Hand-over after the visit to a machinery rental firm

The firm hires out farm equipment by the day. It wants a battery-powered multirotor drone that sprays crops and folds for transport. Hirers get an hour's training, so expect dropped arms, hard landings and chemical left on it overnight. We plan 150 a year.

What they need:
- 10 L of liquid (10 kg), and 9 minutes of loaded hover.
- About 3.2 kW in that hover at 44.4 V, so that their charging van keeps up.
- Their own packs, two per machine: 22.2 V, 16 Ah, 59 x 190 x 76 mm, 1.95 kg, leads at one short end.
- At least 3 L/min of spray, through the usual quarter-turn nozzle caps.
- At most 20 kg with batteries and an empty tank, for one person to lift.
- Folded, with propellers on, it must fit a pickup rack bay of 1,000 x 1,000 x 600 mm. Working, it may span 2.3 m over the turning propellers, the width of their launch trailer.
- One person readies it without tools in three minutes.
- If one motor fails with a full tank, the rest must still carry it down.
- Landings at three times its weight, possibly on one leg first.
- Fields at 0 to 40 °C, dust, drifting spray, and a rinse with a garden hose every evening.
- A broken arm is replaced in the depot within 30 minutes, with hand tools.

They will pay about 5,500 euros, so our works cost, batteries included, must stay under 3,000.

We are a small drone assembler with a machine shop. There is 40,000 euros for all tooling, and our plastics supplier can't mould metal parts in.

---

**What the numbers ask for**

1. **Mass and power.** I plan on 14.5 kg with batteries. My sum of the pieces in aluminium is nearer 16.7 kg, so I size the drives for 26.7 kg loaded and the structure for the permitted 30 kg. Six 610 mm propellers at 43.7 N each push air at 7.9 m/s: 6 x 43.7 x 7.9 = 2.1 kW. At an estimated 65 % overall efficiency that is 3.2 kW, or 72 A. Nine minutes then take 10.8 of the packs' 16 Ah. At 30 kg the draw would be 3.8 kW, so power limits the mass before lifting does.

2. **Load cases.** Full thrust is 100 N per rotor, 600 N in all, twice the weight at 30 kg. A landing at three times that weight is 883 N, possibly on one leg.

**Six rotors that fit a rack bay**

3. **Six, not four or eight.** Four rotors would be cheaper, but one dead motor drops the machine. With six, the opposite rotor is idled and four carry 74 N each at 30 kg, below their 100 N. Eight would add a third to the cost of arms, motors and controllers.

4. **610 mm propellers, 700 mm from the centre.** Neighbouring tips clear by 90 mm and the span is 2,010 mm. Propellers of 762 mm would save power, but with the same gap they span about 2,470 mm. They also lengthen each folding arm by 152 mm, and the legs with it, which breaks the 600 mm height.

5. **Arms fold down.** The pivot lies 27 mm under the tube's axis, so thrust presses the butt faces together. An arm that folded up would put the whole 38 N m of thrust moment on its latch, about 750 N. Here the latch holds only the drooping arm, about 65 N at rest.

6. **Hinge at 317 mm.** The nozzle valve's far corner swings 430.7 mm from the pivot, and the skid's surface is 436.5 mm away: 5.8 mm clear. A hinge further in would lengthen the arm and use that up.

**Arms meant to survive hirers**

7. **Aluminium tube, 30 x 1.5 mm, 7075-T6.** Carbon would save about 0.65 kg over six arms, but the cost aim rules it out, and the mass limit has room for aluminium. The weakest section is the root bolt's hole: 100 N x 608 mm over 729 mm³ gives 83 MPa, perhaps 250 MPa at the hole's edge. That leaves 6061 almost nothing for knocks.

8. **Hinge halves milled from 6061.** Thrust pulls the pivot with 38.3 N m / 46.5 mm = 0.82 kN, or 17 MPa on two 6 mm bushes that are each backed over 4 mm. A dropped arm sets the size: I estimate 11 kN at the pivot, about 230 MPa, so the bushes are metal-backed and rated 250 MPa. That is only 9 % above an estimate, so it isn't yet shown to hold. Plain plastic bushes would crush.

9. **Leads through the hinge.** They pass 27 mm above the pivot, so a 92° fold draws out 27 x 1.61 = 43 mm. A loose coil in the outer tube holds 52 mm.

**Drives**

10. **Direct-drive outrunners, 1.5 N m rated and 3 N m peak.** Hover needs about 1.2 N m at 3,500 rpm, and 100 N needs about 2.8 N m. A gearbox would add wear and gain nothing at this speed. We buy stators and magnet rings and turn the bases and bells. Two sealed bearings carry each 10 mm shaft. A screw and washer under the lower bearing take the lift.

11. **Controller under each motor,** in a milled housing whose 3 mm roof is the heat sink. Controllers in the hub would need three heavy phase leads through every hinge.

12. **Folding blades in glass-filled nylon.** They swing 92° each way and tuck along the arm. At full thrust a 40 g blade pulls about 0.040 x 0.121 x 560² = 1.5 kN. An eye 7.8 mm thick would carry twice that on 124 mm², with an estimated local peak of 98 MPa, close to where moist material breaks. So the eye is 11.8 mm thick: its 166 mm² see 18 MPa, with an estimated peak of 73 MPa.

**Hub**

13. **Two 2.5 mm plates with extruded clamps between them.** The arm's moment becomes a pair of in-plane forces, 60.8 N m / 36.5 mm = 1.7 kN. A hub milled in one piece would waste most of a 250 mm billet.

14. **Vacuum-formed ASA shells.** Injection moulds of that size would eat the tooling money. Foam in the seam, grommets and rubber bungs in the tubes hold the rinse back. Round the bolt heads and leg sockets only the lower plate would cover the holes in the floor, and water could creep in under it. So plate and sockets are bedded on silicone, and butyl putty covers the bolt heads.

**Liquid and legs**

15. **Tank slung between the legs,** rotationally moulded in polyethylene. A blow mould costs too much for 150 a year. The packs sit in a drained recess on top. Inserts are set hot into closed bosses, since none can be moulded in. The boxes on them have 5.5 mm slots for shrinkage scatter.

16. **A nozzle under each rotor,** in the downwash. A boom would be one more thing to fold. Six tips at 0.59 L/min and 3 bar give 3.5 L/min, from a 5 L/min pump.

17. **Legs of 18 x 1.5 mm tube, joined by braces.** If one leg takes 883 N, its part below the brace sees 324 N x 100 mm over 296 mm³, or 109 MPa. Turned cores in the legs keep bolts from crushing the tube.

**How the pieces are made**

- Plates and covers: laser-cut. The pump bracket has one bend.
- Arms, legs, skids, braces: sawn tube, drilled in jigs.
- Root clamps and motor mounts: lengths of extrusion, so each section must be constant.
- Hinges, latches, controller housings, propeller hubs: milled.
- Blades, skid tees, lenses, hose clips: injection moulded. Grooves keep the blade's eye thin enough to mould.
- Brace tees, tank saddles, plug holder: printed in nylon powder. The tee's slanted branch would need an angled slide in a mould.
- Necks and caps: turned. The necks are polyethylene, so that they weld to the tank.
- Bought: motor kits, bearings, controllers, avionics, pump, nozzles, plugs, fittings.

**Assembly and service**

1. Build two leg frames and join them with the skids.
2. Bed the lower plate in the tub on silicone and fit the manifold. Set the hub on the leg sockets, with silicone round them, and fit the distribution board.
3. Build and wire each arm on the bench. Its slotted tube lets a wired power unit slide on.
4. Push the arms into the open hub from the sides, plug them in, and bolt down the upper clamps and plate. Press butyl putty over the bolt heads under the hub.
5. Fit pump, plug holder and tank, then the flight controller.
6. With the main plug parted, plug in the packs, close the canopy and fit the propellers.

To change an arm, part the main plug, take off the canopy and controller plate, free its plug, signal lead and hose, scrape the putty off five bolts and undo them. Fresh putty covers their heads afterwards.

**Check against the brief**

- 10 L: estimated at 10.1 L, which is a thin margin. To be tested; if it falls short, the tank must be deepened.
- 9 minutes at 3.2 kW and 44.4 V: estimated to hold at 26.7 kg. To be tested; if it draws more, mass must come off.
- Packs: met, with 7 mm or more round the pair.
- Spray: 3.5 L/min by tip rating, against at least 3. The caps are quarter-turn. Met.
- Mass: 14.5 kg planned, 16.7 kg estimated, of 20 kg allowed. Met either way.
- Folded: about 850 mm across opposite arms and 532 mm high, for a bay of 1,000 x 1,000 x 600 mm. Met.
- Span: 2.01 m, within 2.3 m. Met.
- Three minutes, no tools: nothing needs a tool. To be tested.
- Hirers with an hour's training: missed, as long as an arm that slips can crush fingers.
- Motor failure: the lift is there, but above rated torque and with poor control of heading, so it must descend at once. To be tested, once the motors' and controllers' heat at about 2.1 N m is worked out.
- Landing: to be tested. Only the lower leg is worked out. With one leg down first, the upper legs and their bolt holes bend too, and may come near yield. They must be worked out before release, and the tube thickened if need be.
- Dropped arms: missed, by estimate. Half of the 11 kN, acting 7 mm from cheek to bush, would put about 1,800 MPa of bending on the 6 mm pivot bolt, far more than stainless steel bears. The hinge's load has to be measured, and a thicker bolt, its bushes and the fork's lugs sized from it.
- Heat, dust and rinse: to be tested. The motors are open, with only their bearings sealed. The hub's floor relies on the silicone under the lower plate and round the leg sockets, and on the butyl putty over the bolt heads, which seals at once when an arm change renews it.
- Chemical left on overnight: not shown. ASA, polycarbonate and EPDM samples must be soaked in the firm's sprays, and any that crack or swell replaced.
- Arm change in 30 minutes: to be tested.
- Works cost and tooling: not costed. They must be priced against 3,000 and 40,000 euros. Aluminium tube, formed shells and sawn or extruded stock serve it.

Weak spots still open: nozzles pass the skids by only 5.8 mm. Hinge play and a skid bent in landing must be set against that, and the hinge moved outward if they exceed it. The 200 A slow fuse clears only short circuits, because it must carry a 280 A peak. The current sensor and the controllers' limits keep the drives' lasting draw under the plugs' 150 A; that has to be proven.

**Blades that could fly, arms that drop**

- The peak in the blade eye is only an estimate. Moist mouldings from the real mould are pulled at 3 kN, twice the pull at full thrust, before any machine is hired out. Repeated starts at 40 °C must be tested too, as one pull shows no fatigue.
- The hinge has no brake, so arms are lowered by hand, and one that slips can crush fingers. Each pivot needs a friction brake that holds the drooping arm's 65 N x 52 mm = 3.4 N m, wet or dusty. Two linings on the present 14 mm lug, at a friction of 0.3, would need 3.4 N m / (2 x 0.3 x 5.5 mm) = 1.0 kN of spring force. Lug, linings and spring therefore have to be worked out together, and the fork with them.

The model below doesn't have the brake. It must be built and proven before any machine is hired out.

design.py (build123d, millimetres) builds the pieces and their assembly, and ends with product, the parts list, where each made piece names the folder of its shop programs. Its other words: bodies: what moves as one, the first standing still; joins: how the copies of a body hold; joints: a tree, each at 0 in the pose drawn; stops: copies that meet at the end of a range; springs: their two ends; cables: drawn only; order: each copy with the way it comes from, and how far; show: about six seconds of the product at work; carries: the load of its use; yearly: how many are made in a year; spec: the ratings, loads, sizes and flows of such a product; drives: what moves each axis; tools: tool points with their payload; balances: it walks, flies, swims or balances. Part 1 of 4:

FILE: design.py
"""Six-rotor crop sprayer, 10 L, with arms that fold down like an umbrella."""
import functools
import math

from build123d import *


# Layout
ARM_COUNT, ARM_Z, ROTOR_R, HINGE_R = 6, 485, 700, 317  # from there the nozzles of arms 1 and 4 swing clear of the skids
ROTOR_ANGLES = (12, -15, -58, -62, 54, -18)
ARM_D, ARM_WALL = 30, 1.5
CLEAR = {3: 3.4, 4: 4.5, 5: 5.5}  # clearance holes
PITCH = {3: 0.5, 4: 0.7, 5: 0.8}
BOND, PILOT_PLAY = 0.2, 0.1  # play of a bonded seat, and of a pilot

# Hub: heights count from the arm axes
HUB_SIDES, HUB_APOTHEM, HUB_DRAFT, HUB_ROUND, SHELL_T, SEAM_Z = 12, 125, 3, 5, 2, 21.5
EAVES_Z, SHOULDER_SLOPE, SHOULDER_Z, CROWN_Z, CROWN_ROUND, CROWN_SLOPE = 25, 14, 34, 41, 8, 45
CROWN_HALF = [(22, -74), (52, -58), (71, -28), (77, 34), (50, 82)]
PLATE_T, LOWER_APOTHEM, UPPER_APOTHEM, PLATE_ROUND = 2.5, 117, 123, 4
HATCH_D, HATCH_NOTCH_D, WINDOW_D, WINDOW_R = 118, 22, 30, 98  # a notch bares each arm's plug, and the unplugged board lifts out through the hatch
CLAMP_R, CLAMP_L, CLAMP_W, CLAMP_H, CLAMP_GAP = 92, 42, 48, 17, 0.5
CLAMP_BOLTS = [(-15, -19.5), (-15, 19.5), (15, -19.5), (15, 19.5), (0, 0)]  # the fifth goes through the tube
BOLT_HEAD_HOLE = 9
DECK_Z = CLAMP_H + PLATE_T
FLOOR_Z = -DECK_Z - SHELL_T
UNDER_Z = FLOOR_Z - 0.08  # the formed floor is the sheet's thickest place
POST_D, POST_R, POST_ANGLES, POST_THREAD = 8, 66, (30, 150, 210, 330), 9
SEAL_IN, SEAL_OUT, SEAL_T = 120, 126, 3  # lies in the seam, over the tub's rim and the upper plate's, squeezed by a third
TRAY_L, TRAY_W, TRAY_T = 130, 80, 1.5
BOARD_D, BOARD_T, BOARD_SCREW_R, BOARD_SCREW_ANGLES = 108, 2.8, 47, (30, 150, 270)
XT60_R, XT60_PITCH, XT60_HOLE, SIGNAL_AT, PUMP_SOCKET = 40, 7.2, 2.7, (47, 14), (-2, 48)
TERMINALS, TERMINAL_W, TERMINAL_H, TERMINAL_ROWS, TERMINAL_PITCH, TERMINAL_PIN = [(10, -24), (-10, -24)], 13, 12, 5, 2.54, 1.5  # plus and minus
MAIN_LEAD_D, LUG_T, LUG_REACH = 6.5, 1.5, 20  # 8 AWG in ring lugs
GROMMET_PLACES = (86, -90), (86, 90)  # radius and bearing; they sit in the tub's floor, clear of the board, and the lower plate clears their flanges
POWER_LEADS = [(3.6, 0, MAIN_LEAD_D), (-3.6, 0, MAIN_LEAD_D)]  # x, y and diameter in the front grommet
DATA_LEADS = {"module": (3.8, -2.2, 3.5), "meter": (3.6, 2.8, 3), "radar": (-4, 2.6, 3), "compass": (0, 4.8, 3), "pump": (-3, -2.6, 4)}  # in the rear grommet
ARM_LEADS = [(5.5, -3, 4), (-5.5, -3, 4), (5.5, 5, 3)]  # plus, minus and signal: y, z and diameter in a bung, which parts them round the root bolt
BUNG_D, BUNG_T, BUNG_WALL, INNER_BUNG_R, OUTER_BUNG_X = 27.8, 8, 1.5, 73, -52  # a rubber cup, slit to its holes when fitted, seals the hub and the power unit off from the hinge
COLLAR_HOLE, COLLAR_D, COLLAR_L, STRETCH = 33, 39, 11, 0.97  # soft sleeves are made this share of their tube
AERIAL_SHIFT, AERIAL_Z, AERIAL_HOLE, AERIAL_REACH, AERIAL_H = 20, -8, 6.5, 21, 56
LAMP_D, LAMP_Z = 8, -7
AVIONICS_Y = 76
MANIFOLD_AF, MANIFOLD_H, MANIFOLD_SCREW_R, GALLERY_D, PORT_THREAD = 40, 16, 13, 3, 7
G18_D, G18_PITCH, G18_CORE = 9.73, 0.907, 8.8  # ISO 228 G1/8
HOSE_D, CLIP_RS, CLIP_W, CLIP_WALL, CLIP_DROP = 6, (185, 485), 5, 2, 27

# Fold hinge: x counts from the butt faces
SLEEVE_D, SLEEVE_L, SLEEVE_FLOOR, WIRE_WAY = 35, 45, 7, 22
LINER_BORE, LINER_HEAD_D, LINER_HEAD_H, LINER_SEAT_D, LINER_SEAT = 17.5, 24.5, 1.8, 25, 2  # a snap bush lines each wire way, and passes the arm's plug
RIVET_X, RIVET_HOLE, RIVET_GRIP, RIVET_WAYS = 35, 3.3, 4, ((0, -1, 0), (0, 0, 1), (0, 1, 0))
PIVOT_Z, LUG_R, LUG_FLAT, LUG_L, LUG_BEVEL, HEEL_GAP, HEEL = -27, 7, 6, 16, 4, 0.4, 11  # the fork's floor reaches HEEL under the pivot
FORK_W, FORK_GAP, TONGUE_W, PIVOT_HOLE, BUSH_D, BUSH_L = 26, 14.1, 12, 6.03, 8, 5  # the pivot nut is only snug, and the arm is lowered by hand
BUSH_BEND = 1  # the bushes are steel-backed, and bear a dropped arm; a chamfer clears the bend under each flange
SHOULDER_D, SHOULDER_L, SHOULDER_THREAD, SHOULDER_NECK = 6, 25, 9.5, 2.4  # ISO 7379: both bushes and both cheeks bear on the ground shoulder
PAD_L, PAD_LOW, PAD_TOP, PAD_W, SEAT_L, PAD_ROUND, LUG_ROUND = 18, -18.5, 19.5, 16, 26, 4.5, 2.2
CATCH_L, CATCH_Z, CATCH_RAMP, CATCH_ROUND = 8, 27, 3, 2
PIN_X, PIN_Z, PIN_D, PIN_PRESS, EAR_R, LATCH_W, LATCH_PLAY, HOOK_PLAY = 10, 24.5, 3, 0.02, 4.5, 10, 0.25, 0.15
HOOK_Z, HOOK_NOSE, LATCH_BACK, THUMB_X, THUMB_Z, LATCH_LIFT = 22.5, -15, 32, 27, 38, 18
TOE_XS = 2, 4.5  # the latch's toe rests on the pad, and keeps the hook's ramp in line with the catch while the arm is folded
SPRING_X, SPRING_D, SPRING_WIRE, SPRING_COILS, SPRING_FREE, SPRING_POCKET = 21.5, 5, 0.6, 9, 18, 5.6
SPRING_LOW, SPRING_HIGH, TAIL_Z = 18, 32, 30

# Power unit: x counts from the rotor's axis, heights from the arm's axis
MOUNT_L, MOUNT_D, MOUNT_PLAY, FLANGE_T, KEEL_W, KEEL_Z, SLIT_Y, SLIT_W = 66, 34, 0.15, 3, 20, -25, 4, 1.5
PINCH_X, PINCH_Z, SIDE_HOLE_D, SIDE_HOLE_XS, TUBE_END = 24, -20.5, 6, (0, 18), 27  # the tube ends against the lens
MOUNT_RIVET_X = -18  # a rivet on either side, in jig-drilled holes, sets the rotor upright and keeps it there
LEAD_HOLE_D, LEAD_HOLE_X = 20, 8  # passes the arm's plug; in the tube it is a slot, open to the end
BOX_IN, BOX_OUT, BOX_W, BOX_H, BOX_WALL, BOX_ROOF, BOX_ROUND, COVER_T = -55, 35, 46, 18, 2, 3, 5.5, 1
BOX_SCREWS, BOX_THREAD = [(x, y) for x in (-26, 26) for y in (-20, 20)], 8
PILOT_SEAT, CUP_D, CUP_DEPTH, CUP_WALL = 1.8, 14, 5.4, 1.2  # the roof is closed under the motor, with a cup round the turning shaft screw
ESC_XS, ESC_W, ESC_LOW, ESC_TOP, SPREADER_L, ESC_THREAD = (-52, -4), 31, 2, 11, 34, 7  # in its housing
ESC_SCREWS = [(-46, -9), (-46, 9)]
PHASE_YS, PHASE_Z, PHASE_D, BULLET_D, BULLET_L, PHASE_SPREAD = (9, 0, -9), 8.3, 3, 5, 14, 2.2
BOX_Z = MOUNT_D / 2 + COVER_T
MOTOR_Z = BOX_Z + BOX_H
MOTOR_D, BASE_T, BASE_BOSS_D, STATOR_Z, STATOR_BORE, STATOR_D, STATOR_H = 72, 2.5, 42, 5.5, 28, 62, 15  # from the motor's foot
STATOR_PLAY = 0.04
MOTOR_SCREWS, PILOT_D, PILOT_H = [(x, y) for x in (-12, 12) for y in (-12, 12)], 26, 1.5
VENT_D, VENT_R, VENT_COUNT, SLOTS, POLES = 9, 26.5, 6, 24, 28
SHAFT_D, SHAFT_PRESS, SHAFT_HEAD_D, SHAFT_HEAD_H, SHAFT_THREAD, SHAFT_RELIEF = 10, 0.02, 14, 3, 10, 2.5  # the relief gives the screw length to stretch
BEARING_D, BEARING_W, BEARING_RING, BEARING_LIP = 22, 6, 13.8, 19.5  # 6900-2RS with C3 play, for the tight seat
BEARING_ZS, SPACER_T, BEARING_SEAT = (-1, 16), 1, BEARING_D - 0.02  # N7, with retaining compound, so that the warm aluminium keeps its grip
BASE_TOP = BEARING_ZS[1] + BEARING_W
SHAFT_END, SHAFT_WASHER_T = BEARING_ZS[0] + 0.5, 1.6  # the shaft ends inside the lower bearing, so that the washer (DIN 7349) bears on the inner ring
SPACER_D, SPACER_BORE, SPACER_L = 14, 10.1, BEARING_ZS[1] - BEARING_ZS[0] - BEARING_W  # between the inner rings
RING_D, RING_Z, RING_TOP, RING_PLAY = 70, 4, BASE_TOP + SPACER_T, 0.06
BELL_SKIRT_Z, BELL_RIM_Z, BELL_TOP, BELL_FLAT_D, EDGE = 19.5, 25.5, 29, 38, 0.5
LENS_D, LENS_L, LENS_SPIGOT, LENS_WALL, LED_BOARD_D, LED_BOARD_T, LED_SEAT = 30, 18, 6, 2.5, 26, 1.6, -3

# Propeller
# A blade's eye is sized for twice the pull of full thrust, and for the drive's top speed.
# Blades are sold and fitted in pairs, matched to 4 g mm by scraping a tip; each bell is balanced to G6.3 with putty inside its skirt
BAR_W, BAR_T, BLADE_R, BAR_SCREW_X, CAP_PLATE_T, BAR_PLAY = 24, 5, 28, 11.5, 2, 0.03
ROOT_T, NECK_T, SHIM_T, SHIM_D, ROOT_L, ROOT_GAP = 11.8, 5.8, 0.5, 22, 15, 0.4
CORING_DS, CORING_DEPTH = (15.6, 19.2), 2.9  # a groove in either face of the eye keeps its wall thin enough to mould
PIVOT_D, PIVOT_BORE, PIVOT_H, ROOT_PLAY = 8, 5.1, 13, 0.15  # the blade turns on a sleeve that its screw clamps solid
CORD, GLAND_D, GLAND_DEPTH = 1.5, 12, 0.6  # an O-ring in the hub, squeezed by a fifth, gives the blade its friction
BAR_H = BAR_T + PIVOT_H
BLADE_ROWS = [  # from the pivot, leading edge, trailing edge, rise, pitch angle, thickness, share of the root's square section
    (ROOT_L, BAR_W / 2, -BAR_W / 2, 0, 0, NECK_T, 1), (25, 12.5, -14, 0, 6, 5.6, 0.65), (39, 14, -22, -0.5, 16, 5.2, 0.25), (58, 17, -30, -1.5, 21, 4.5, 0),
    (82, 18, -31, -1.5, 19, 4.1, 0), (120, 17, -27, -0.5, 14, 3.6, 0), (170, 14, -22, 1.5, 10.5, 3, 0), (220, 11, -16, 4, 8.5, 2.3, 0),
    (257, 8.5, -12, 6, 7, 1.8, 0), (277, 5, -9, 7, 6.5, 1.4, 0)]
AEROFOIL = ((0, 0.55), (0.1, 0.88), (0.29, 1), (0.63, 0.72), (1, 0))  # behind the nose: share of the chord, share of the thickness
CAMBER, NOSE, TAIL_T = 0.05, 0.04, 0.95  # shares of the chord; the trailing edge is as thin as the mould fills

# Nozzle
DROP_D, DROP_WALL, DROP_END, DROP_SLOT_W, DROP_SLOT = 15, 1.5, -124, 7, (-68, -90)
FOOT_D, FOOT_T, FOOT_SOCKET_D, FOOT_H, FOOT_SCREW_X = 32, 3, 19, 14, 12.5
NOZZLE_SCREW_Z, VALVE_Z, NOZZLE_CAP_Z, NOZZLE_TIP_Z, NOZZLE_SOCKET = -118, -134, -146, -172, 16  # hollow cones, which spray alike whichever way their arm points
DROP_TOP = KEEL_Z - FOOT_T

# Landing gear: places on a leg count from the skid's axis
TRACK, SKID_Z, LEG_Y, SPLAY, LEG_D, BRACE_D, GEAR_WALL = 540, 15, 45, 21.5, 18, 16, 1.5
SKID_L, BRACE_AT, TANK_BOLT_AT, BRACKET_BOLT_AT = 394, 100, 340, 395
TEE_D, TEE_RUN_D, TEE_L, TEE_REACH, TEE_FLOOR, TEE_SCREW_AT = 23, 24, 38, 38, 12, 28
MOULDED_PLAY, PRINTED_PLAY, REAMED_PLAY = 0.25, 0.4, 0.1
CORE_START, CORE_BORE, CORE_HEAD = TANK_BOLT_AT - 8, 10, 2  # a thick liner hangs by its head in each leg and bears the bolts' squeeze; the socket's bolt clocks it
BRACE_TEE_D, BRACE_REACH, BRACE_FLOOR, BRACE_SCREW_AT, TEE_BOSS_D, TEE_BOSS_H = 21, 42, 15, 32, 8, 12.5
TAPPING_HOLE, TAPPING_CLEAR = 2.7, 3.7
SOCKET_D, SOCKET_L, SOCKET_DEPTH, SOCKET_BOLT_AT, SOCKET_SCREWS, SOCKET_THREAD, SOCKET_HOLE = 25, 52, 29, 12, [(2, -7), (2, 7)], 11, 30
SOCKET_FLATS, SPOT_D = 23, 10
SKID_CAP_D, SKID_CAP_L, SKID_CAP_END, SKID_CAP_NECK = 2 * SKID_Z, 42, 6, 23
SIN, COS, TAN = (f(math.radians(SPLAY)) for f in (math.sin, math.cos, math.tan))
LEG_L = (ARM_Z - DECK_Z - SKID_Z) / COS
LEG_TOP_X = TRACK / 2 - LEG_L * SIN
SOCKET_AT = LEG_L - SOCKET_L
LEG_END = SOCKET_AT + SOCKET_DEPTH - CORE_HEAD
BRACE_HALF = TRACK / 2 - BRACE_AT * SIN
BRACE_L = 2 * (BRACE_HALF - BRACE_FLOOR)

# Tank: heights count from the floor
TANK_WALL, TANK_ROUND, TANK_TOP, TANK_WAIST, TANK_CHIN, TANK_KEEL, TANK_FRONT = 3.2, 16, 355, 310, 239, 209, -180
TANK_TAIL, TAIL_KNEE = 240, 105
# The inserts are set hot in closed bosses that the mould forms, as the shop's mould holds none itself
INSERT_HEAD, INSERT_L, INSERT_THREAD, INSERT_DS, INSERT_PRESS = 1, 12, 10.5, {4: 8, 5: 10}, 0.08
INSERT_SLOT = 5.5  # what is screwed to two inserts has slots this long, for the scatter of the tank's shrinkage
SADDLE_D, SADDLE_T, SADDLE_H = 15, 1.5, 5
TANK_SIDE = [(TRACK / 2 - (z - SKID_Z) * TAN - (LEG_D / 2 + SADDLE_T + INSERT_HEAD) / COS, z) for z in (TANK_TOP, TANK_WAIST)]  # parallel to the legs
TANK_HALF = [*TANK_SIDE, (122, TANK_CHIN), (42, TANK_KEEL)]
TANK_PROFILE = [(TANK_FRONT, TANK_TOP), (TANK_FRONT, TANK_CHIN), (-50, TANK_KEEL), (TAIL_KNEE, TANK_KEEL), (TANK_TAIL, TANK_CHIN), (TANK_TAIL, TANK_TOP)]
TANK_PLAN = [(122, TANK_FRONT), (160, -140), (160, 75), (68, TANK_TAIL)]
WELL_HALF, WELL_FRONT, WELL_BACK, WELL_Z, LIP_Z, WELL_ROUND, RIM_ROUND = 67, -115, 90, 295, 317, 6, 8
GUTTER_X, GUTTER_W, GUTTER_Z, GUTTER_FALL, GUTTER_BACK, GUTTER_ROUND = 49, 18, 289, 1, 65, 5  # drains the batteries' recess through its lip, beside the power module
FILLER_Y, FILLER_D, FILLER_PITCH, FILLER_TOP, FILLER_HOLE, FILLER_BORE = 165, 66, 3, 393, 50, 45
OUTLET_Y, OUTLET_D, OUTLET_PITCH, OUTLET_END, OUTLET_HOLE, OUTLET_BORE, OUTLET_BEARING = 20, 27, 1.5, 195, 18, 12, 60
NECK_BRIM, NECK_FLANGE, NECK_SPIGOT, NECK_PLAY = 4, 2, 3, 0.3  # the necks are spin-welded on
FILLER_CAP_D, FILLER_CAP_DEPTH, FILLER_CAP_T, OUTLET_CAP_D, OUTLET_CAP_DEPTH, OUTLET_CAP_T = 76, 20, 3.5, 35, 12, 7
FLUTE_D, FLUTE_DEPTH, FLUTE_BAND, FILLER_FLUTES, OUTLET_FLUTES = 8, 1.8, 5, 16, 8  # for a wet glove; the band at the mouth stays plain
BASKET_D, BASKET_H, BASKET_RIM_D, BASKET_RIM_T = 44, 70, 50, 2  # hangs in the filler neck
GASKET_T, GASKET_SET, CAP_VENT = 2, 1.6, 6
ELBOW_DROP, ELBOW_STOP, SUCTION_D, SUCTION_WALL, SUCTION_L, METER_HALF = 14, 7, 8, 1.25, 108, 32
BATTERY, BATTERY_Y, STRAP_YS, STRAP_X, STRAP_W, STRAP_T = (59, 190, 76), -13, (-70, 40), 92, 25, 1.5
MODULE, MODULE_Z, MODULE_SCREW_X, EAR_T = (46, 22, 48), 280, 30, 3
RADAR, RADAR_Y, RADAR_SCREW_X = (40, 44, 13), 160, 26
COMPASS, COMPASS_Z, COMPASS_SCREW_X = (24, 24, 10), 310, 18  # on the tank's tail, over 250 from the power leads
LABEL, LABEL_AT = (56, 35, 0.8), (-84, 285)
LABEL_SCREW_X = 22  # black screws in inserts, as glue doesn't hold on the tank
PACK_PLUG_D, PACK_PLUG_L, PACK_LEAD_D, PACK_LEAD, LINK_Z = 12, 50, 6, (16, -141, 332), 356
BRACKET_T, BRACKET_BEND, SHELF_Z, SHELF_W, BRACKET_DROP, BRACKET_FRONT, SHELF_FRONT, BRACKET_BACK = 2.5, 2.5, 396, 66, 30, -58, 62, 185
SHELF_X = -(TRACK / 2 - (SHELF_Z - SKID_Z) * TAN + LEG_D / 2 / COS)
BRACKET_BOLT_DOWN = (SHELF_Z - SKID_Z - LEG_D / 2 * SIN) / COS - BRACKET_BOLT_AT
PUMP, PUMP_FEET = (52, 123, 52), [(x, y) for x in (-16, 16) for y in (-40, 40)]
PUMP_AT, PUMP_PORT_Y, PUMP_PORT_X = (31, (SHELF_FRONT + BRACKET_BACK) / 2), 47, 38  # its head is to the front, so that no hose crosses the filler
STAY_AT, STAY_AF, STAY_STUD = (60, 176), 7, 8  # a pillar on the tank props the shelf's free end
STAY_L = SHELF_Z - TANK_TOP - INSERT_HEAD
PLUG, PLUG_AT, HOLDER_FOOT = (12, 42, 24), (22, -5, 23), 13

# Catalogue units
RUBBER_GROMMET_HOLE = 20  # hole in the panel
RUBBER_GROMMET_T = 2  # panel thickness
RUBBER_GROMMET_BORE = 15  # bore, for the cable
RUBBER_GROMMET_OD = 25  # flange diameter
RUBBER_GROMMET_F = 2  # flange thickness, each side
RUBBER_GROMMET_H = 6  # height over all
RUBBER_GROMMET_SKIN = 1  # skin that closes the bore at the outer face; it is pierced for each lead, and seals round it
CABLE_TIE_BUNDLE = 14.5  # diameter of the bundle that it is drawn round
CABLE_TIE_W = 3.6  # strap width
CABLE_TIE_T = 1.2  # strap thickness
CABLE_TIE_HEAD_L = 6.4  # head length, along the strap
CABLE_TIE_HEAD_W = 6.2  # width over all, across the head or its screw eye
CABLE_TIE_HEAD_H = 4.6  # head height, outward from the bundle
CABLE_TIE_HOLE = 0  # screw hole in the eye, 0 without one
CABLE_TIE_EYE_T = 0  # thickness of the eye, 0 without one
HEXAGON_STANDOFF_M = 3  # thread, major diameter
HEXAGON_STANDOFF_L = 8  # length
HEXAGON_STANDOFF_AF = 5.5  # width across flats
HEXAGON_STANDOFF_DEPTH = 4.0  # thread depth from each end; half of L where it runs right through

UP, DOWN = (Align.CENTER, Align.CENTER, Align.MIN), (Align.CENTER, Align.CENTER, Align.MAX)
CUT = Mode.SUBTRACT


def polar(r, angle):
    return r * math.cos(math.radians(angle)), r * math.sin(math.radians(angle))


def facing(point, way):
    """The place of a screw or hole at point, whose head looks along way."""
    return Plane(point, z_dir=way).location


def mirrored(half):
    return [*half, *[(-x, y) for x, y in reversed(half)]]


def swing(radius, gap):
    """Degrees that a flank, radius from its pivot, turns until it meets a corner that stands gap further off."""
    return 2 * math.degrees(math.atan((radius + gap) / radius))


def drill_depth(d, thread):
    return thread + 3 * PITCH[d]


def tapped(d, thread):
    """A blind thread at each of the current places."""
    Cylinder(d / 2, thread, align=DOWN, mode=CUT)
    Cylinder((d - PITCH[d]) / 2, drill_depth(d, thread), align=DOWN, mode=CUT)


def turned(profile, rounds=()):
    """A solid of revolution about z through (radius, z); rounds: (corner, radius)."""
    with BuildPart() as body:
        with BuildSketch(Plane.XZ) as half:
            Polygon(*profile, align=None)
            for corner, radius in rounds:
                fillet(half.vertices().sort_by_distance((*profile[corner], 0))[0], radius)
        revolve(axis=Axis.Z)
    return body.part


def tube(d, wall, length):
    with BuildPart() as stock:
        with BuildSketch():
            Circle(d / 2)
            Circle(d / 2 - wall, mode=CUT)
        extrude(amount=length)
    return stock.part


def hub_outline(apothem, radius=0):
    with BuildSketch() as outline:
        RegularPolygon(apothem, HUB_SIDES, major_radius=False, rotation=180 / HUB_SIDES)
        if radius:
            fillet(outline.vertices(), radius)
    return outline.sketch


def hub_apothem(z):
    return HUB_APOTHEM + z * math.tan(math.radians(HUB_DRAFT))


def on_hub_wall(bearing, shift, z):
    """A place on the tub's side, looking out, with x pointing down."""
    return Rot(0, 0, bearing) * Pos(hub_apothem(z), shift, z) * Rot(0, 90 + HUB_DRAFT, 0)


FOLD = round(math.degrees(math.atan((LUG_R + HEEL_GAP) / HEEL) + math.acos(LUG_R / math.hypot(LUG_R + HEEL_GAP, HEEL))), 1)  # the tongue meets the edge of the fork's floor
BLADE_SWING = round(swing(BAR_W / 2, ROOT_GAP), 1)
BOARD_Z = HEXAGON_STANDOFF_L - CLAMP_H
ARM_ANGLES = [k * 360 / ARM_COUNT for k in range(ARM_COUNT)]
ROOT_BOLTS = [tuple(Vector(CLAMP_R + x, y).rotate(Axis.Z, a))[:2] for a in ARM_ANGLES for x, y in CLAMP_BOLTS]
POSTS = [polar(POST_R, a) for a in POST_ANGLES]
BOARD_SCREWS = [polar(BOARD_SCREW_R, a) for a in BOARD_SCREW_ANGLES]
GROMMETS = [polar(*place) for place in GROMMET_PLACES]
TERMINAL_PINS = [((i - (TERMINAL_ROWS - 1) / 2) * TERMINAL_PITCH, (j - (TERMINAL_ROWS - 1) / 2) * TERMINAL_PITCH) for i in range(TERMINAL_ROWS) for j in range(TERMINAL_ROWS)]
XT60_PINS = [tuple(Vector(XT60_R, s * XT60_PITCH / 2).rotate(Axis.Z, a))[:2] for a in ARM_ANGLES for s in (-1, 1)]
MANIFOLD_SCREWS = [(0, -MANIFOLD_SCREW_R), (0, MANIFOLD_SCREW_R)]
MANIFOLD_PORTS = [facing((*polar(MANIFOLD_AF / 2, a + 90), -MANIFOLD_H / 2), (*polar(1, a + 90), 0)) for a in ARM_ANGLES]
LEG_SIGNS = [(1, -1), (1, 1), (-1, 1), (-1, -1)]
LEG_TOPS = [(sx * LEG_TOP_X, sy * LEG_Y) for sx, sy in LEG_SIGNS]
LEG_SCREWS = [(sx * (LEG_TOP_X + x), sy * LEG_Y + y) for sx, sy in LEG_SIGNS for x, y in SOCKET_SCREWS]
LEGS = [Pos(sx * TRACK / 2, sy * LEG_Y, SKID_Z) * Rot(0, 0, 0 if sx > 0 else 180) * Rot(0, -SPLAY, 0) for sx, sy in LEG_SIGNS]
AERIALS = [on_hub_wall(-30, -AERIAL_SHIFT, AERIAL_Z), on_hub_wall(-150, AERIAL_SHIFT, AERIAL_Z)]
LAMP = on_hub_wall(-90, 0, LAMP_Z)
TUB_FLOOR_HOLES = [(BOLT_HEAD_HOLE, ROOT_BOLTS), (CLEAR[3], POSTS + BOARD_SCREWS), (CLEAR[4], MANIFOLD_SCREWS), (SOCKET_HOLE, LEG_TOPS), (RUBBER_GROMMET_HOLE, GROMMETS)]
TUB_WALL_HOLES = [(COLLAR_HOLE, [Rot(0, 0, a) * Pos(HUB_APOTHEM, 0, 0) * Rot(0, 90, 0) for a in ARM_ANGLES]), (AERIAL_HOLE, AERIALS), (LAMP_D, [LAMP])]
TAIL_SLOPE = math.degrees(math.atan((TANK_CHIN - TANK_KEEL) / (TANK_TAIL - TAIL_KNEE)))
RADAR_SEAT = Pos(0, RADAR_Y, TANK_KEEL + (RADAR_Y - TAIL_KNEE) * math.tan(math.radians(TAIL_SLOPE))) * Rot(180 + TAIL_SLOPE, 0, 0)
MODULE_SEAT = Pos(0, TANK_FRONT, MODULE_Z) * Rot(90, 0, 0)
LABEL_SEAT = Pos(LABEL_AT[0], TANK_FRONT, LABEL_AT[1]) * Rot(90, 0, 0)
COMPASS_SEAT = Pos(0, TANK_TAIL, COMPASS_Z) * Rot(-90, 0, 0)
HANGER_INSERTS = [leg * Pos(-LEG_D / 2 - SADDLE_T - INSERT_HEAD, 0, TANK_BOLT_AT) * Rot(0, 90, 0) for leg in LEGS]
STRAP_INSERTS = [Pos(s * STRAP_X, y, TANK_TOP) for y in STRAP_YS for s in (-1, 1)]
BOX_INSERTS = [seat * Pos(s * x, 0, 0) for seat, x in ((MODULE_SEAT, MODULE_SCREW_X), (RADAR_SEAT, RADAR_SCREW_X), (COMPASS_SEAT, COMPASS_SCREW_X)) for s in (-1, 1)]
LABEL_INSERTS = [LABEL_SEAT * Pos(s * LABEL_SCREW_X, 0, 0) for s in (-1, 1)]
FILLER_SEAT, OUTLET_SEAT = Pos(0, FILLER_Y, TANK_TOP), facing((0, OUTLET_Y, TANK_KEEL), (0, 0, -1))
STAY_INSERT = Pos(SHELF_X + STAY_AT[0], STAY_AT[1], TANK_TOP)
TANK_HOLES = [(FILLER_HOLE, FILLER_SEAT), (OUTLET_HOLE, OUTLET_SEAT)]
TANK_INSERTS = {5: HANGER_INSERTS, 4: [*STRAP_INSERTS, *BOX_INSERTS, *LABEL_INSERTS, STAY_INSERT]}
BUSH_SEATS = [facing((0, s * TONGUE_W / 2, PIVOT_Z), (0, s, 0)) for s in (-1, 1)]
INNER_TUBE_R = CLAMP_R - CLAMP_L / 2
INNER_TUBE_L = HINGE_R - SLEEVE_FLOOR - INNER_TUBE_R
OUTER_TUBE_L = ROTOR_R + TUBE_END - HINGE_R - SLEEVE_FLOOR


# ---------------------------------------------------------------- hub

def tub_body(inset):
    """The tub as one solid, inset from its outside; it runs on above the seam."""
    top, lean = 2 * SEAM_Z, math.cos(math.radians(HUB_DRAFT))
    with BuildPart() as body:
        extrude(Pos(0, 0, top) * hub_outline(hub_apothem(top) - HUB_ROUND / lean), amount=FLOOR_Z + HUB_ROUND - top, taper=HUB_DRAFT)
        offset(amount=HUB_ROUND - inset, kind=Kind.ARC)
    return body.part


def make_hub_tub():
    with BuildPart() as tub:
        add(tub_body(0))
        add(tub_body(SHELL_T), mode=CUT)
        split(bisect_by=Plane.XY.offset(DECK_Z), keep=Keep.BOTTOM)
        for d, places in TUB_FLOOR_HOLES:
            with Locations(*[(x, y, FLOOR_Z) for x, y in places]):
                Cylinder(d / 2, 4 * SHELL_T, mode=CUT)
        for d, places in TUB_WALL_HOLES:
            with Locations(*places):
                Cylinder(d / 2, 4 * SHELL_T, mode=CUT)
    return tub.part


def canopy_body(inset):
    """Skirt, twelve sloping facets and the shield-shaped crown as one solid, inset from the outside; it runs on below the seam."""
    slope, rim = math.radians(SHOULDER_SLOPE), hub_apothem(SEAM_Z)
    core_rim, core_top = rim - HUB_ROUND, SHOULDER_Z - HUB_ROUND
    core_eaves = EAVES_Z + HUB_ROUND * (math.tan(slope) - 1 / math.cos(slope))
    with BuildPart() as shoulder:
        extrude(Pos(0, 0, core_eaves) * hub_outline(core_rim), amount=core_top - core_eaves, taper=90 - SHOULDER_SLOPE)
        extrude(Pos(0, 0, core_eaves) * hub_outline(core_rim), amount=-SEAM_Z / 2, taper=-HUB_DRAFT)
        offset(amount=HUB_ROUND - inset, kind=Kind.ARC)
    depth = CROWN_Z - CROWN_ROUND - SEAM_Z
    with BuildPart() as body:
        with BuildSketch(Plane.XY.offset(SEAM_Z)):
            Polygon(*mirrored(CROWN_HALF), align=None)
            offset(amount=depth / math.tan(math.radians(CROWN_SLOPE)) - CROWN_ROUND * math.tan(math.radians(CROWN_SLOPE / 2)), kind=Kind.INTERSECTION)
        extrude(amount=depth, taper=90 - CROWN_SLOPE)
        offset(amount=CROWN_ROUND - inset, kind=Kind.ARC)
        add(shoulder.part)
    return body.part


def make_canopy():
    with BuildPart() as canopy:
        add(canopy_body(0))
        add(canopy_body(SHELL_T), mode=CUT)
        split(bisect_by=Plane.XY.offset(SEAM_Z), keep=Keep.TOP)
        with Locations(*[(x, y, CROWN_Z) for x, y in POSTS]):
            Hole(CLEAR[3] / 2, 2 * SHELL_T)
    return canopy.part


def make_canopy_seal():
    with BuildPart() as seal:
        extrude(hub_outline(SEAL_OUT, HUB_ROUND), amount=SEAL_T)
        extrude(hub_outline(SEAL_IN, PLATE_ROUND), amount=SEAL_T, mode=CUT)
    return seal.part


def make_lower_plate():  # bedded on silicone sealant, as are the leg sockets; butyl putty covers the bolt heads under it
    with BuildPart() as plate:
        extrude(hub_outline(LOWER_APOTHEM, PLATE_ROUND), amount=PLATE_T)
        for d, places in ((CLEAR[4], ROOT_BOLTS + MANIFOLD_SCREWS), (CLEAR[3], POSTS + BOARD_SCREWS), (CLEAR[5], LEG_SCREWS), (RUBBER_GROMMET_OD + 2, GROMMETS)):
            with Locations(*places):
                Hole(d / 2)
    return plate.part


def make_upper_plate():
    with BuildPart() as plate:
        extrude(hub_outline(UPPER_APOTHEM, PLATE_ROUND), amount=PLATE_T)
        for d, places in ((CLEAR[4], ROOT_BOLTS), (CLEAR[3], POSTS), (HATCH_D, [(0, 0)]), (WINDOW_D, [polar(WINDOW_R, a) for a in POST_ANGLES])):
            with Locations(*places):
                Hole(d / 2)
        with PolarLocations(HATCH_D / 2, ARM_COUNT):
            Hole(HATCH_NOTCH_D / 2)
    return plate.part


def make_controller_plate():
    with BuildPart() as plate:
        with BuildSketch():
            RectangleRounded(TRAY_L, TRAY_W, 7)
            with Locations(*POSTS):
                Circle(CLEAR[3] / 2, mode=CUT)
        extrude(amount=TRAY_T)
    return plate.part


def make_post():
    with BuildPart() as post:
        Cylinder(POST_D / 2, 2 * CLAMP_H)
        with Locations(facing((0, 0, CLAMP_H), (0, 0, 1)), facing((0, 0, -CLAMP_H), (0, 0, -1))):
            tapped(3, POST_THREAD)
    return post.part


def root_clamp_section():
    with BuildSketch(Plane.YZ) as section:
        with Locations((0, (CLAMP_H + CLAMP_GAP) / 2)):
            Rectangle(CLAMP_W, CLAMP_H - CLAMP_GAP)
        Circle(ARM_D / 2, mode=CUT)
        fillet(section.vertices(), 0.8)
    return section.sketch


def make_root_clamp():
    with BuildPart() as clamp:
        extrude(root_clamp_section(), amount=CLAMP_L / 2, both=True)
        with Locations(*CLAMP_BOLTS):
            Hole(CLEAR[4] / 2)
    return clamp.part


def make_arm_collar():
    bore, spigot = ARM_D * STRETCH / 2, COLLAR_HOLE / 2 - 0.1
    return turned([(bore, -3), (spigot, -3), (spigot, 0), (COLLAR_D / 2, 0), (COLLAR_D / 2, 2), (bore + 2.5, 6), (bore + 1.3, COLLAR_L), (bore, COLLAR_L)], [(4, 1), (5, 8)])


def make_distribution_board():
    with BuildPart() as board:
        Cylinder(BOARD_D / 2, BOARD_T, align=UP)
        for d, places in ((3.2, BOARD_SCREWS), (TERMINAL_PIN, [(x + u, y + v) for x, y in TERMINALS for u, v in TERMINAL_PINS]), (XT60_HOLE, XT60_PINS)):
            with Locations(*places):
                Hole(d / 2)
    return board.part


def make_manifold():
    with BuildPart() as manifold:
        with BuildSketch():
            RegularPolygon(MANIFOLD_AF / 2, ARM_COUNT, major_radius=False)
        extrude(amount=-MANIFOLD_H)
        with Locations(*MANIFOLD_PORTS):
            tapped(5, PORT_THREAD)
            Cylinder(GALLERY_D / 2, MANIFOLD_AF / 2 - 3.5, align=DOWN, mode=CUT)
        with Locations(facing((0, 0, -MANIFOLD_H), (0, 0, -1))):  # inlet, G1/8
            CounterBoreHole(G18_CORE / 2, G18_D / 2, PORT_THREAD, MANIFOLD_H - 5)
        with Locations((-MANIFOLD_SCREW_R, 0), (MANIFOLD_SCREW_R, 0)):
            tapped(4, 9)
    return manifold.part


# ---------------------------------------------------------------- arm

def rivet_places(x, radius):
    return [facing(Vector(x, 0, 0) + Vector(way) * radius, way) for way in RIVET_WAYS]


def side_rivet_places(x, radius):
    return rivet_places(x, radius)[::2]


def make_inner_tube():
    with BuildPart() as arm:
        add(tube(ARM_D, ARM_WALL, INNER_TUBE_L), rotation=(0, 90, 0))
        with Locations((CLAMP_L / 2, 0, 0)):
            Cylinder(CLEAR[4] / 2, 2 * ARM_D, mode=CUT)
        with Locations(*rivet_places(HINGE_R - RIVET_X - INNER_TUBE_R, ARM_D / 2)):
            Hole(RIVET_HOLE / 2, 4)
    return arm.part


def make_outer_tube():
    with BuildPart() as arm:
        add(tube(ARM_D, ARM_WALL, OUTER_TUBE_L), rotation=(0, 90, 0))
        with Locations(*rivet_places(RIVET_X - SLEEVE_FLOOR, ARM_D / 2)):
            Hole(RIVET_HOLE / 2, 4)
        with Locations(*side_rivet_places(OUTER_TUBE_L - TUBE_END + MOUNT_RIVET_X, ARM_D / 2)):
            Hole(RIVET_HOLE / 2, 4)
        with BuildSketch():  # the power unit slides on with its leads in this slot
            with Locations((OUTER_TUBE_L, 0)):
                SlotCenterToCenter(2 * (TUBE_END - LEAD_HOLE_X), LEAD_HOLE_D)
        extrude(amount=ARM_D, mode=CUT)
    return arm.part


def make_lead_bung():
    r, inner = BUNG_D / 2, BUNG_D / 2 - BUNG_WALL
    with BuildPart() as bung:
        add(turned([(inner, 0), (r, 0), (r - 0.15, BUNG_T), (0, BUNG_T), (0, BUNG_T - BUNG_WALL), (inner - 0.15, BUNG_T - BUNG_WALL)], [(2, 2), (5, 0.5)]))
        for y, z, d in ARM_LEADS:
            with Locations((y, z)):
                Hole(d / 2)
    return bung.part


def hinge_blank(way, top_l, heel_drop):
    """What both halves share: the sleeve along way * x, its two pads, the lug round the pivot and the rivet holes."""
    with BuildPart() as half:
        with BuildSketch(Plane.YZ):
            Circle(SLEEVE_D / 2)
        extrude(amount=way * SLEEVE_L)
        for width, z, length in ((FORK_W, PAD_LOW, PAD_L), (PAD_W, PAD_TOP, top_l)):
            with BuildSketch(Plane.YZ) as pad:
                Circle(SLEEVE_D / 2)
                with Locations((0, z / 2)):
                    Rectangle(width, abs(z))
                fillet(pad.vertices().filter_by(lambda v: 1 < abs(v.Y) < SLEEVE_D / 2), PAD_ROUND)
            extrude(amount=way * length)
        with BuildSketch(Plane.XZ):
            with Locations((0, PIVOT_Z)):
                Circle(LUG_R)
            with Locations((0, PIVOT_Z + LUG_FLAT + 1)):
                Rectangle(2 * LUG_R, 2, mode=CUT)
            heel, (out, down) = PIVOT_Z - heel_drop, polar(LUG_R, -65)
            toe = [(way * LUG_R, heel), (-way * out, PIVOT_Z + down)] if heel_drop > LUG_R else [(0, heel)]
            back = [(0, PAD_LOW), (way * LUG_L, PAD_LOW), (way * LUG_L, heel + LUG_BEVEL), (way * (LUG_L - LUG_BEVEL), heel), *toe, (0, PIVOT_Z)]
            Polygon(*back[::-way], align=None)
        extrude(amount=FORK_W / 2, both=True)
        with Locations(facing((way * SLEEVE_L, 0, 0), (way, 0, 0))):
            CounterBoreHole(WIRE_WAY / 2, (ARM_D + BOND) / 2, SLEEVE_L - SLEEVE_FLOOR, SLEEVE_L)
        mouth = half.edges().filter_by(GeomType.CIRCLE).group_by(Axis.X)[0 if way < 0 else -1]
        chamfer(mouth, 0.5)
        with Locations(facing((0, 0, 0), (-way, 0, 0))):  # the liner's head lies under the butt face
            Cylinder(LINER_SEAT_D / 2, LINER_SEAT, align=DOWN, mode=CUT)
        with Locations(*rivet_places(way * RIVET_X, SLEEVE_D / 2)):
            Hole(RIVET_HOLE / 2, 4)
    return half.part


def make_inner_hinge():
    with BuildPart() as half:
        add(hinge_blank(-1, PAD_L, HEEL))
        with BuildSketch(Plane.YZ.offset(-LUG_R - HEEL_GAP)):  # the floor of the fork stops the folded arm
            with Locations((0, PAD_LOW)):
                RectangleRounded(FORK_GAP, 4 * LUG_R, LUG_ROUND, align=(Align.CENTER, Align.MAX))
        extrude(amount=3 * LUG_R, mode=CUT)
        with BuildSketch(Plane.XZ) as catch:
            Polygon((-CATCH_L, PAD_TOP), (0, PAD_TOP), (0, CATCH_Z - CATCH_RAMP), (-CATCH_RAMP, CATCH_Z), (-CATCH_L, CATCH_Z), align=None)
            fillet(catch.vertices().sort_by_distance((-CATCH_L, CATCH_Z, 0))[0], CATCH_ROUND)
        extrude(amount=PAD_W / 2, both=True)
        with Locations(facing((0, 0, PIVOT_Z), (0, 1, 0))):
            Hole(PIVOT_HOLE / 2)
    return half.part


def make_outer_hinge():
    with BuildPart() as half:
        add(hinge_blank(1, SEAT_L, LUG_R))
        with BuildSketch(Plane.YZ):  # the tongue's cheeks
            with Locations(*[(s * (TONGUE_W + FORK_W) / 2, PAD_LOW) for s in (-1, 1)]):
                RectangleRounded(FORK_W, 3 * LUG_R, LUG_ROUND, align=(Align.CENTER, Align.MAX))
        extrude(amount=PAD_L, both=True, mode=CUT)
        with BuildSketch(Plane.XZ):
            with Locations((PIN_X, PIN_Z)):
                Circle(EAR_R)
                Rectangle(2 * EAR_R, PIN_Z - PAD_TOP, align=(Align.CENTER, Align.MAX))
                Circle((PIN_D - PIN_PRESS) / 2, mode=CUT)
        extrude(amount=PAD_W / 2, both=True)
        with Locations((PIN_X, 0, PAD_TOP)):
            Box(3 * EAR_R, LATCH_W + LATCH_PLAY, 3 * EAR_R, align=UP, mode=CUT)
        with Locations((SPRING_X, 0, SPRING_LOW)):
            Cylinder(SPRING_POCKET / 2, PAD_TOP - SPRING_LOW, align=UP, mode=CUT)
        with Locations(facing((0, 0, PIVOT_Z), (0, 1, 0))):
            Hole(BUSH_D / 2)
        with Locations(*BUSH_SEATS):
            Cone(BUSH_D / 2, BUSH_D / 2 + BUSH_BEND, BUSH_BEND, align=DOWN, mode=CUT)
    return half.part


def make_latch():
    hook, lift = -CATCH_L - HOOK_PLAY, math.radians(LATCH_LIFT)
    heel_z = PIN_Z - 3
    heel_x = PIN_X + (PIN_Z - PAD_TOP + (heel_z - PIN_Z) * math.cos(lift)) / math.sin(lift)  # meets the seat when the hook is clear
    outline = [(hook, CATCH_Z), (hook, HOOK_Z), (hook - 2, HOOK_Z), (HOOK_NOSE, CATCH_Z + 0.5), (HOOK_NOSE, LATCH_BACK), (PIN_X + 2, LATCH_BACK), (THUMB_X - 7, THUMB_Z),
               (THUMB_X, THUMB_Z), (THUMB_X, TAIL_Z), (heel_x, TAIL_Z), (heel_x, heel_z), (TOE_XS[1], PAD_TOP), (TOE_XS[0], PAD_TOP), (TOE_XS[0], CATCH_Z)]
    with BuildPart() as latch:
        with BuildSketch(Plane.XZ) as side:
            Polygon(*outline[::-1], align=None)
            for corner, radius in ((0, 1.7), (9, 1.7), (4, 2), (5, 6), (6, 3), (7, 2), (13, 3)):
                fillet(side.vertices().sort_by_distance((*outline[corner], 0))[0], radius)
            with Locations((PIN_X, PIN_Z)):
                Circle(PIN_D / 2 + 0.05, mode=CUT)
        extrude(amount=LATCH_W / 2, both=True)
        with Locations((SPRING_X, 0, SPRING_HIGH)):
            Cylinder(SPRING_POCKET / 2, SPRING_HIGH - PIN_Z, align=DOWN, mode=CUT)
    return latch.part


def make_latch_spring():
    return tube(SPRING_D, SPRING_WIRE, SPRING_HIGH - SPRING_LOW)


def make_hose_clip():
    with BuildPart() as clip:
        with BuildSketch() as ring:
            Circle(ARM_D / 2 + CLIP_WALL)
            Rectangle(4, CLIP_DROP, align=(Align.CENTER, Align.MAX))
            with Locations((0, -CLIP_DROP)):
                Circle(HOSE_D / 2 + CLIP_WALL + 0.3)
            fillet(ring.vertices().filter_by(lambda v: v.Y < -1 and abs(v.X) < 3), 1.5)
            Circle(ARM_D * STRETCH / 2, mode=CUT)
            with Locations((0, -CLIP_DROP)):
                Circle(HOSE_D / 2 + 0.3, mode=CUT)
        extrude(amount=CLIP_W / 2, both=True)
    return clip.part


# ---------------------------------------------------------------- power unit

def mount_section():
    with BuildSketch(Plane.YZ) as section:
        Circle(MOUNT_D / 2 - 0.01)
        with Locations((0, (MOUNT_D - FLANGE_T) / 2)):
            Rectangle(BOX_W, FLANGE_T)
        Rectangle(KEEL_W, -KEEL_Z, align=(Align.CENTER, Align.MAX))
        fillet(section.vertices().filter_by(lambda v: 5 < abs(v.X) < 15), 1)
        Circle((ARM_D + MOUNT_PLAY) / 2, mode=CUT)
    return section.sketch


def make_motor_mount():
    with BuildPart() as mount:
        extrude(mount_section(), amount=MOUNT_L / 2, both=True)
        with Locations((0, SLIT_Y + SLIT_W / 2, 0)):
            Box(MOUNT_L, SLIT_W, -KEEL_Z, align=DOWN, mode=CUT)
        with Locations(*[facing((s * PINCH_X, KEEL_W / 2, PINCH_Z), (0, 1, 0)) for s in (-1, 1)]):
            CounterBoreHole(2, CLEAR[4] / 2, KEEL_W / 2 - SLIT_Y, KEEL_W)
        with Locations(*[facing((x, 0, 0), (0, 1, 0)) for x in SIDE_HOLE_XS]):
            Hole(SIDE_HOLE_D / 2)
        with Locations(facing((MOUNT_RIVET_X, 0, 0), (0, 1, 0))):
            Hole(RIVET_HOLE / 2)
        with Locations(facing((-MOUNT_L / 2, 0, 0), (-1, 0, 0))):  # lead-in for the tube
            Cone((ARM_D + MOUNT_PLAY) / 2, (ARM_D + MOUNT_PLAY) / 2 + EDGE, EDGE, align=DOWN, mode=CUT)
        with Locations((-FOOT_SCREW_X, 0, 0), (FOOT_SCREW_X, 0, 0)):
            Cylinder(1.5, -KEEL_Z, align=DOWN, mode=CUT)
        with Locations((LEAD_HOLE_X, 0, 0)):
            Cylinder(LEAD_HOLE_D / 2, MOUNT_D, align=UP, mode=CUT)
        with Locations(*[(x, y, MOUNT_D / 2) for x, y in BOX_SCREWS]):
            Hole(CLEAR[3] / 2, FLANGE_T)
    return mount.part


def box_outline(inset=0):
    with BuildSketch() as outline:
        with Locations(((BOX_IN + BOX_OUT) / 2, 0)):
            RectangleRounded(BOX_OUT - BOX_IN - 2 * inset, BOX_W - 2 * inset, BOX_ROUND - inset)
    return outline.sketch


def make_controller_housing():
    boss_x, boss_y, seat = BOX_SCREWS[-1][0] - 4, BOX_SCREWS[-1][1] - 3.5, (PILOT_D + PILOT_PLAY) / 2
    with BuildPart() as housing:
        extrude(box_outline(), amount=BOX_H)
        with BuildSketch() as pocket:
            with Locations(((BOX_IN + BOX_OUT) / 2, 0)):
                Rectangle(BOX_OUT - BOX_IN - 2 * BOX_WALL, 2 * boss_y)
            fillet(pocket.vertices(), BOX_ROUND - BOX_WALL)
            for x0, x1 in ((-boss_x, boss_x), (BOX_IN + BOX_WALL, -boss_x - 8)):
                with Locations(((x0 + x1) / 2, 0)):
                    RectangleRounded(x1 - x0, BOX_W - 2 * BOX_WALL, BOX_ROUND - BOX_WALL)
        extrude(amount=BOX_H - BOX_ROOF, mode=CUT)
        with Locations((0, 0, BOX_H)):
            Cylinder(CUP_D / 2 + CUP_WALL, CUP_DEPTH + CUP_WALL, align=DOWN)
            Cylinder(CUP_D / 2, CUP_DEPTH, align=DOWN, mode=CUT)
            Cylinder(seat, PILOT_SEAT, align=DOWN, mode=CUT)
            Cone(seat, seat + 0.3, 0.3, align=DOWN, mode=CUT)
        for d, places in ((CLEAR[4], MOTOR_SCREWS), (CLEAR[3], ESC_SCREWS), (VENT_D, [(VENT_R, 0)])):
            with Locations(*places):
                Hole(d / 2)
        with Locations(*[facing((x, y, 0), (0, 0, -1)) for x, y in BOX_SCREWS]):
            tapped(3, BOX_THREAD)
    return housing.part


def make_controller_cover():  # bedded on silicone sealant
    with BuildPart() as cover:
        extrude(box_outline(), amount=COVER_T)
        for d, places in ((CLEAR[3], BOX_SCREWS), (LEAD_HOLE_D, [(LEAD_HOLE_X, 0)])):
            with Locations(*places):
                Hole(d / 2)
    return cover.part

def make_motor_base():
    seat, lip, top, post, c = BEARING_SEAT / 2, BEARING_LIP / 2, BASE_TOP, (STATOR_BORE - STATOR_PLAY) / 2, EDGE
    low, high = BEARING_ZS[0] + BEARING_W, BEARING_ZS[1]
    with BuildPart() as base:
        add(turned([(seat + c, -PILOT_H), (PILOT_D / 2 - c, -PILOT_H), (PILOT_D / 2, c - PILOT_H), (PILOT_D / 2, 0), (MOTOR_D / 2 - c, 0), (MOTOR_D / 2, c),
                    (MOTOR_D / 2, BASE_T - c), (MOTOR_D / 2 - c, BASE_T), (BASE_BOSS_D / 2, BASE_T), (BASE_BOSS_D / 2, STATOR_Z), (post, STATOR_Z), (post, top - c), (post - c, top),
                    (seat + c, top), (seat, top - c), (seat, high), (lip, high), (lip, low), (seat, low), (seat, c - PILOT_H)]))
        with Locations(*MOTOR_SCREWS):
            Hole(2)
        with PolarLocations(VENT_R, VENT_COUNT):
            Hole(VENT_D / 2)
    return base.part


def make_motor_bell():
    bore, seat, c = (SHAFT_D - SHAFT_PRESS) / 2, (RING_D + RING_PLAY) / 2, EDGE
    with BuildPart() as bell:
        add(turned([(bore, RING_TOP), (seat, RING_TOP), (seat, BELL_SKIRT_Z + c / 2), (seat + c / 2, BELL_SKIRT_Z),
                    (MOTOR_D / 2, BELL_SKIRT_Z), (MOTOR_D / 2, BELL_RIM_Z - 1), (MOTOR_D / 2 - 1, BELL_RIM_Z), (BELL_FLAT_D / 2, BELL_TOP),
                    (bore + c, BELL_TOP), (bore, BELL_TOP - c)]))
        with Locations((-BAR_SCREW_X, 0), (BAR_SCREW_X, 0)):
            Hole(2)
        with PolarLocations(VENT_R, VENT_COUNT, start_angle=30):
            Hole(VENT_D / 2)
    return bell.part


def make_motor_shaft():
    r, head, end, top, c = SHAFT_D / 2, SHAFT_HEAD_D / 2, SHAFT_END, BELL_TOP + SHAFT_HEAD_H, EDGE
    with BuildPart() as shaft:
        add(turned([(0, end), (r - c, end), (r, end + c), (r, BELL_TOP), (head, BELL_TOP), (head, top - c), (head - c, top), (0, top)]))
        with Locations(facing((0, 0, end), (0, 0, -1))):
            tapped(4, SHAFT_THREAD)
            Cylinder(CLEAR[4] / 2, SHAFT_RELIEF, align=DOWN, mode=CUT)
    return shaft.part


def make_bearing_spacer():  # the shaft screw clamps both inner rings against it
    return tube(SPACER_D, (SPACER_D - SPACER_BORE) / 2, SPACER_L)


def make_light_lens():
    r, spigot, seat, inner = LENS_D / 2, (ARM_D + MOUNT_PLAY - BOND) / 2, (LED_BOARD_D + MOULDED_PLAY) / 2, LENS_D / 2 - LENS_WALL
    roof = LENS_L - LENS_WALL
    return turned([(seat + 0.05, -LENS_SPIGOT), (spigot - 0.06, -LENS_SPIGOT), (spigot, 0), (r + 1, 0), (r + 1, 1.5), (r, 2), (r - 0.5, LENS_L), (6, LENS_L), (4, LENS_L + 1), (0, LENS_L + 1),
                   (0, roof + 1), (3.5, roof + 1), (5.5, roof), (inner - 0.5, roof), (inner - 0.1, LED_SEAT), (seat, LED_SEAT)], [(6, 7), (13, 4.5)])


def make_light_board():
    with BuildPart() as board:
        Cylinder(LED_BOARD_D / 2, LED_BOARD_T, align=UP)
    return board.part


# ---------------------------------------------------------------- propeller

def bar_outline():
    with BuildSketch() as outline:
        SlotCenterToCenter(2 * BLADE_R, BAR_W)
    return outline.sketch


def make_propeller_hub():
    with BuildPart() as hub:
        extrude(bar_outline(), amount=BAR_T)
        Box(2 * (BLADE_R - ROOT_GAP) - BAR_W, BAR_W, BAR_H, align=UP)  # its corners stop the folded blades
        Cylinder((SHAFT_HEAD_D + BAR_PLAY) / 2, SHAFT_HEAD_H + 0.5, align=UP, mode=CUT)
        with Locations((-BLADE_R, 0, BAR_T), (BLADE_R, 0, BAR_T)):  # for the sleeve's foot and the O-ring
            Cylinder(GLAND_D / 2, GLAND_DEPTH, align=DOWN, mode=CUT)
        for d, x in ((CLEAR[4], BAR_SCREW_X), (5, BLADE_R)):
            with Locations((-x, 0), (x, 0)):
                Hole(d / 2)
    return hub.part


def make_propeller_plate():
    with BuildPart() as plate:
        extrude(bar_outline(), amount=CAP_PLATE_T)
        for d, x in ((CLEAR[4], BAR_SCREW_X), (CLEAR[5], BLADE_R)):
            with Locations((-x, 0), (x, 0)):
                Hole(d / 2)
    return plate.part


def blade_point(row, share, lift=0):
    """The point at this share of the chord from the leading edge, lift above the camber line."""
    _, lead, trail, rise, angle, _, square = row
    y, arch = lead + (trail - lead) * share, CAMBER * (lead - trail) * (1 - square)
    return y, rise + (y - (lead + trail) / 2) * math.tan(math.radians(angle)) + arch * (4 * share * (1 - share) - 2 / 3) + lift


def blade_line(row, side):
    """Points from behind the nose to the trailing edge: side 1 is the back, -1 the face, 0 the camber line."""
    *_, thick, square = row
    nose = NOSE * (1 - square)
    return [blade_point(row, nose + (1 - nose) * u, side * (square * thick + (1 - square) * max(v * thick, TAIL_T)) / 2) for u, v in AEROFOIL]


def chord_spline(points, shares=tuple(u for u, _ in AEROFOIL)):
    return Edge.make_spline([Vector(p) for p in points], parameters=list(shares))


@functools.cache
def make_blade_ccw():
    with BuildPart() as blade:
        for row in BLADE_ROWS:
            back, face = blade_line(row, 1), blade_line(row, -1)
            with BuildSketch(Plane.YZ.offset(row[0])):
                with BuildLine():
                    add(chord_spline(back))
                    Line(back[-1], face[-1])
                    add(chord_spline(face))
                    add(chord_spline([face[0], blade_point(row, 0), back[0]], (0, 0.5, 1)))
                make_face()
        loft()
        Box(ROOT_L, BAR_W, NECK_T, align=(Align.MIN, Align.CENTER, Align.CENTER))
        Cylinder(BAR_W / 2, ROOT_T)
        Hole((PIVOT_D + ROOT_PLAY) / 2)
        inner, outer, floor = *(d / 2 for d in CORING_DS), ROOT_T / 2 - CORING_DEPTH
        with Locations(Rot(), Rot(180, 0, 0)):
            add(turned([(inner + 0.1, floor), (outer - 0.1, floor), (outer, ROOT_T / 2), (inner, ROOT_T / 2)], [(0, 0.7), (1, 0.7)]), mode=CUT)
    return blade.part


def make_blade_sleeve():
    r, bore, top = PIVOT_D / 2, PIVOT_BORE / 2, PIVOT_H + GLAND_DEPTH
    return turned([(bore, 0), (r, 0), (r, top - 0.3), (r - 0.3, top), (bore, top)])


def make_blade_cw():
    with BuildPart() as blade:
        add(mirror(make_blade_ccw(), about=Plane.XZ, mode=Mode.PRIVATE))
    return blade.part


# ---------------------------------------------------------------- nozzle

def make_drop_flange():
    bore, socket = (DROP_D + BOND) / 2, FOOT_SOCKET_D / 2
    with BuildPart() as flange:
        add(turned([(0, 0), (0, -FOOT_T), (bore, -FOOT_T), (bore, 0.4 - FOOT_H), (bore + 0.4, -FOOT_H), (socket - 0.6, -FOOT_H), (socket, 4 - FOOT_H), (socket, -FOOT_T),
                    (FOOT_D / 2 - 0.5, -FOOT_T), (FOOT_D / 2, 0.5 - FOOT_T), (FOOT_D / 2, 0)]))
        with Locations((-FOOT_SCREW_X, 0), (FOOT_SCREW_X, 0)):
            Hole(CLEAR[3] / 2)
    return flange.part


def make_drop_tube():
    with BuildPart() as drop:
        add(tube(DROP_D, DROP_WALL, DROP_TOP - DROP_END))
        with BuildSketch(Plane.YZ):  # the hose comes in here
            with Locations((0, sum(DROP_SLOT) / 2 - DROP_END)):
                SlotCenterToCenter(DROP_SLOT[0] - DROP_SLOT[1], DROP_SLOT_W, rotation=90)
        extrude(amount=-DROP_D, mode=CUT)
        with Locations(facing((0, DROP_D / 2, NOZZLE_SCREW_Z - DROP_END), (0, 1, 0))):
            Hole(1.6, 3)
    return drop.part


# ---------------------------------------------------------------- landing gear

LEG_HOLES = [(TAPPING_HOLE, TEE_SCREW_AT, (1, 0, 0), False), (TAPPING_HOLE, BRACE_AT, (0, -1, 0), False), (CLEAR[5], TANK_BOLT_AT, (1, 0, 0), True),
             (CLEAR[4], BRACKET_BOLT_AT, (1, 0, 0), True), (CLEAR[4], SOCKET_AT + SOCKET_BOLT_AT, (0, -1, 0), True)]  # size, place, side, through both walls


def make_leg():
    with BuildPart() as leg:
        with Locations((0, 0, TEE_FLOOR)):
            add(tube(LEG_D, GEAR_WALL, LEG_END - TEE_FLOOR))
        for d, at, way, through in LEG_HOLES:
            with Locations(facing(Vector(way) * LEG_D / 2 + Vector(0, 0, at), way)):
                Hole(d / 2, LEG_D if through else LEG_D / 2)
    return leg.part


def make_leg_core():
    r, bore, top = (LEG_D - BOND) / 2 - GEAR_WALL, CORE_BORE / 2, LEG_END + CORE_HEAD
    with BuildPart() as core:
        add(turned([(bore, CORE_START), (r - EDGE, CORE_START), (r, CORE_START + EDGE), (r, LEG_END), (LEG_D / 2, LEG_END), (LEG_D / 2, top), (bore, top)]))
        for d, at, way, through in LEG_HOLES:
            if through:
                with Locations(facing((0, 0, at), way)):
                    Hole(d / 2)
    return core.part
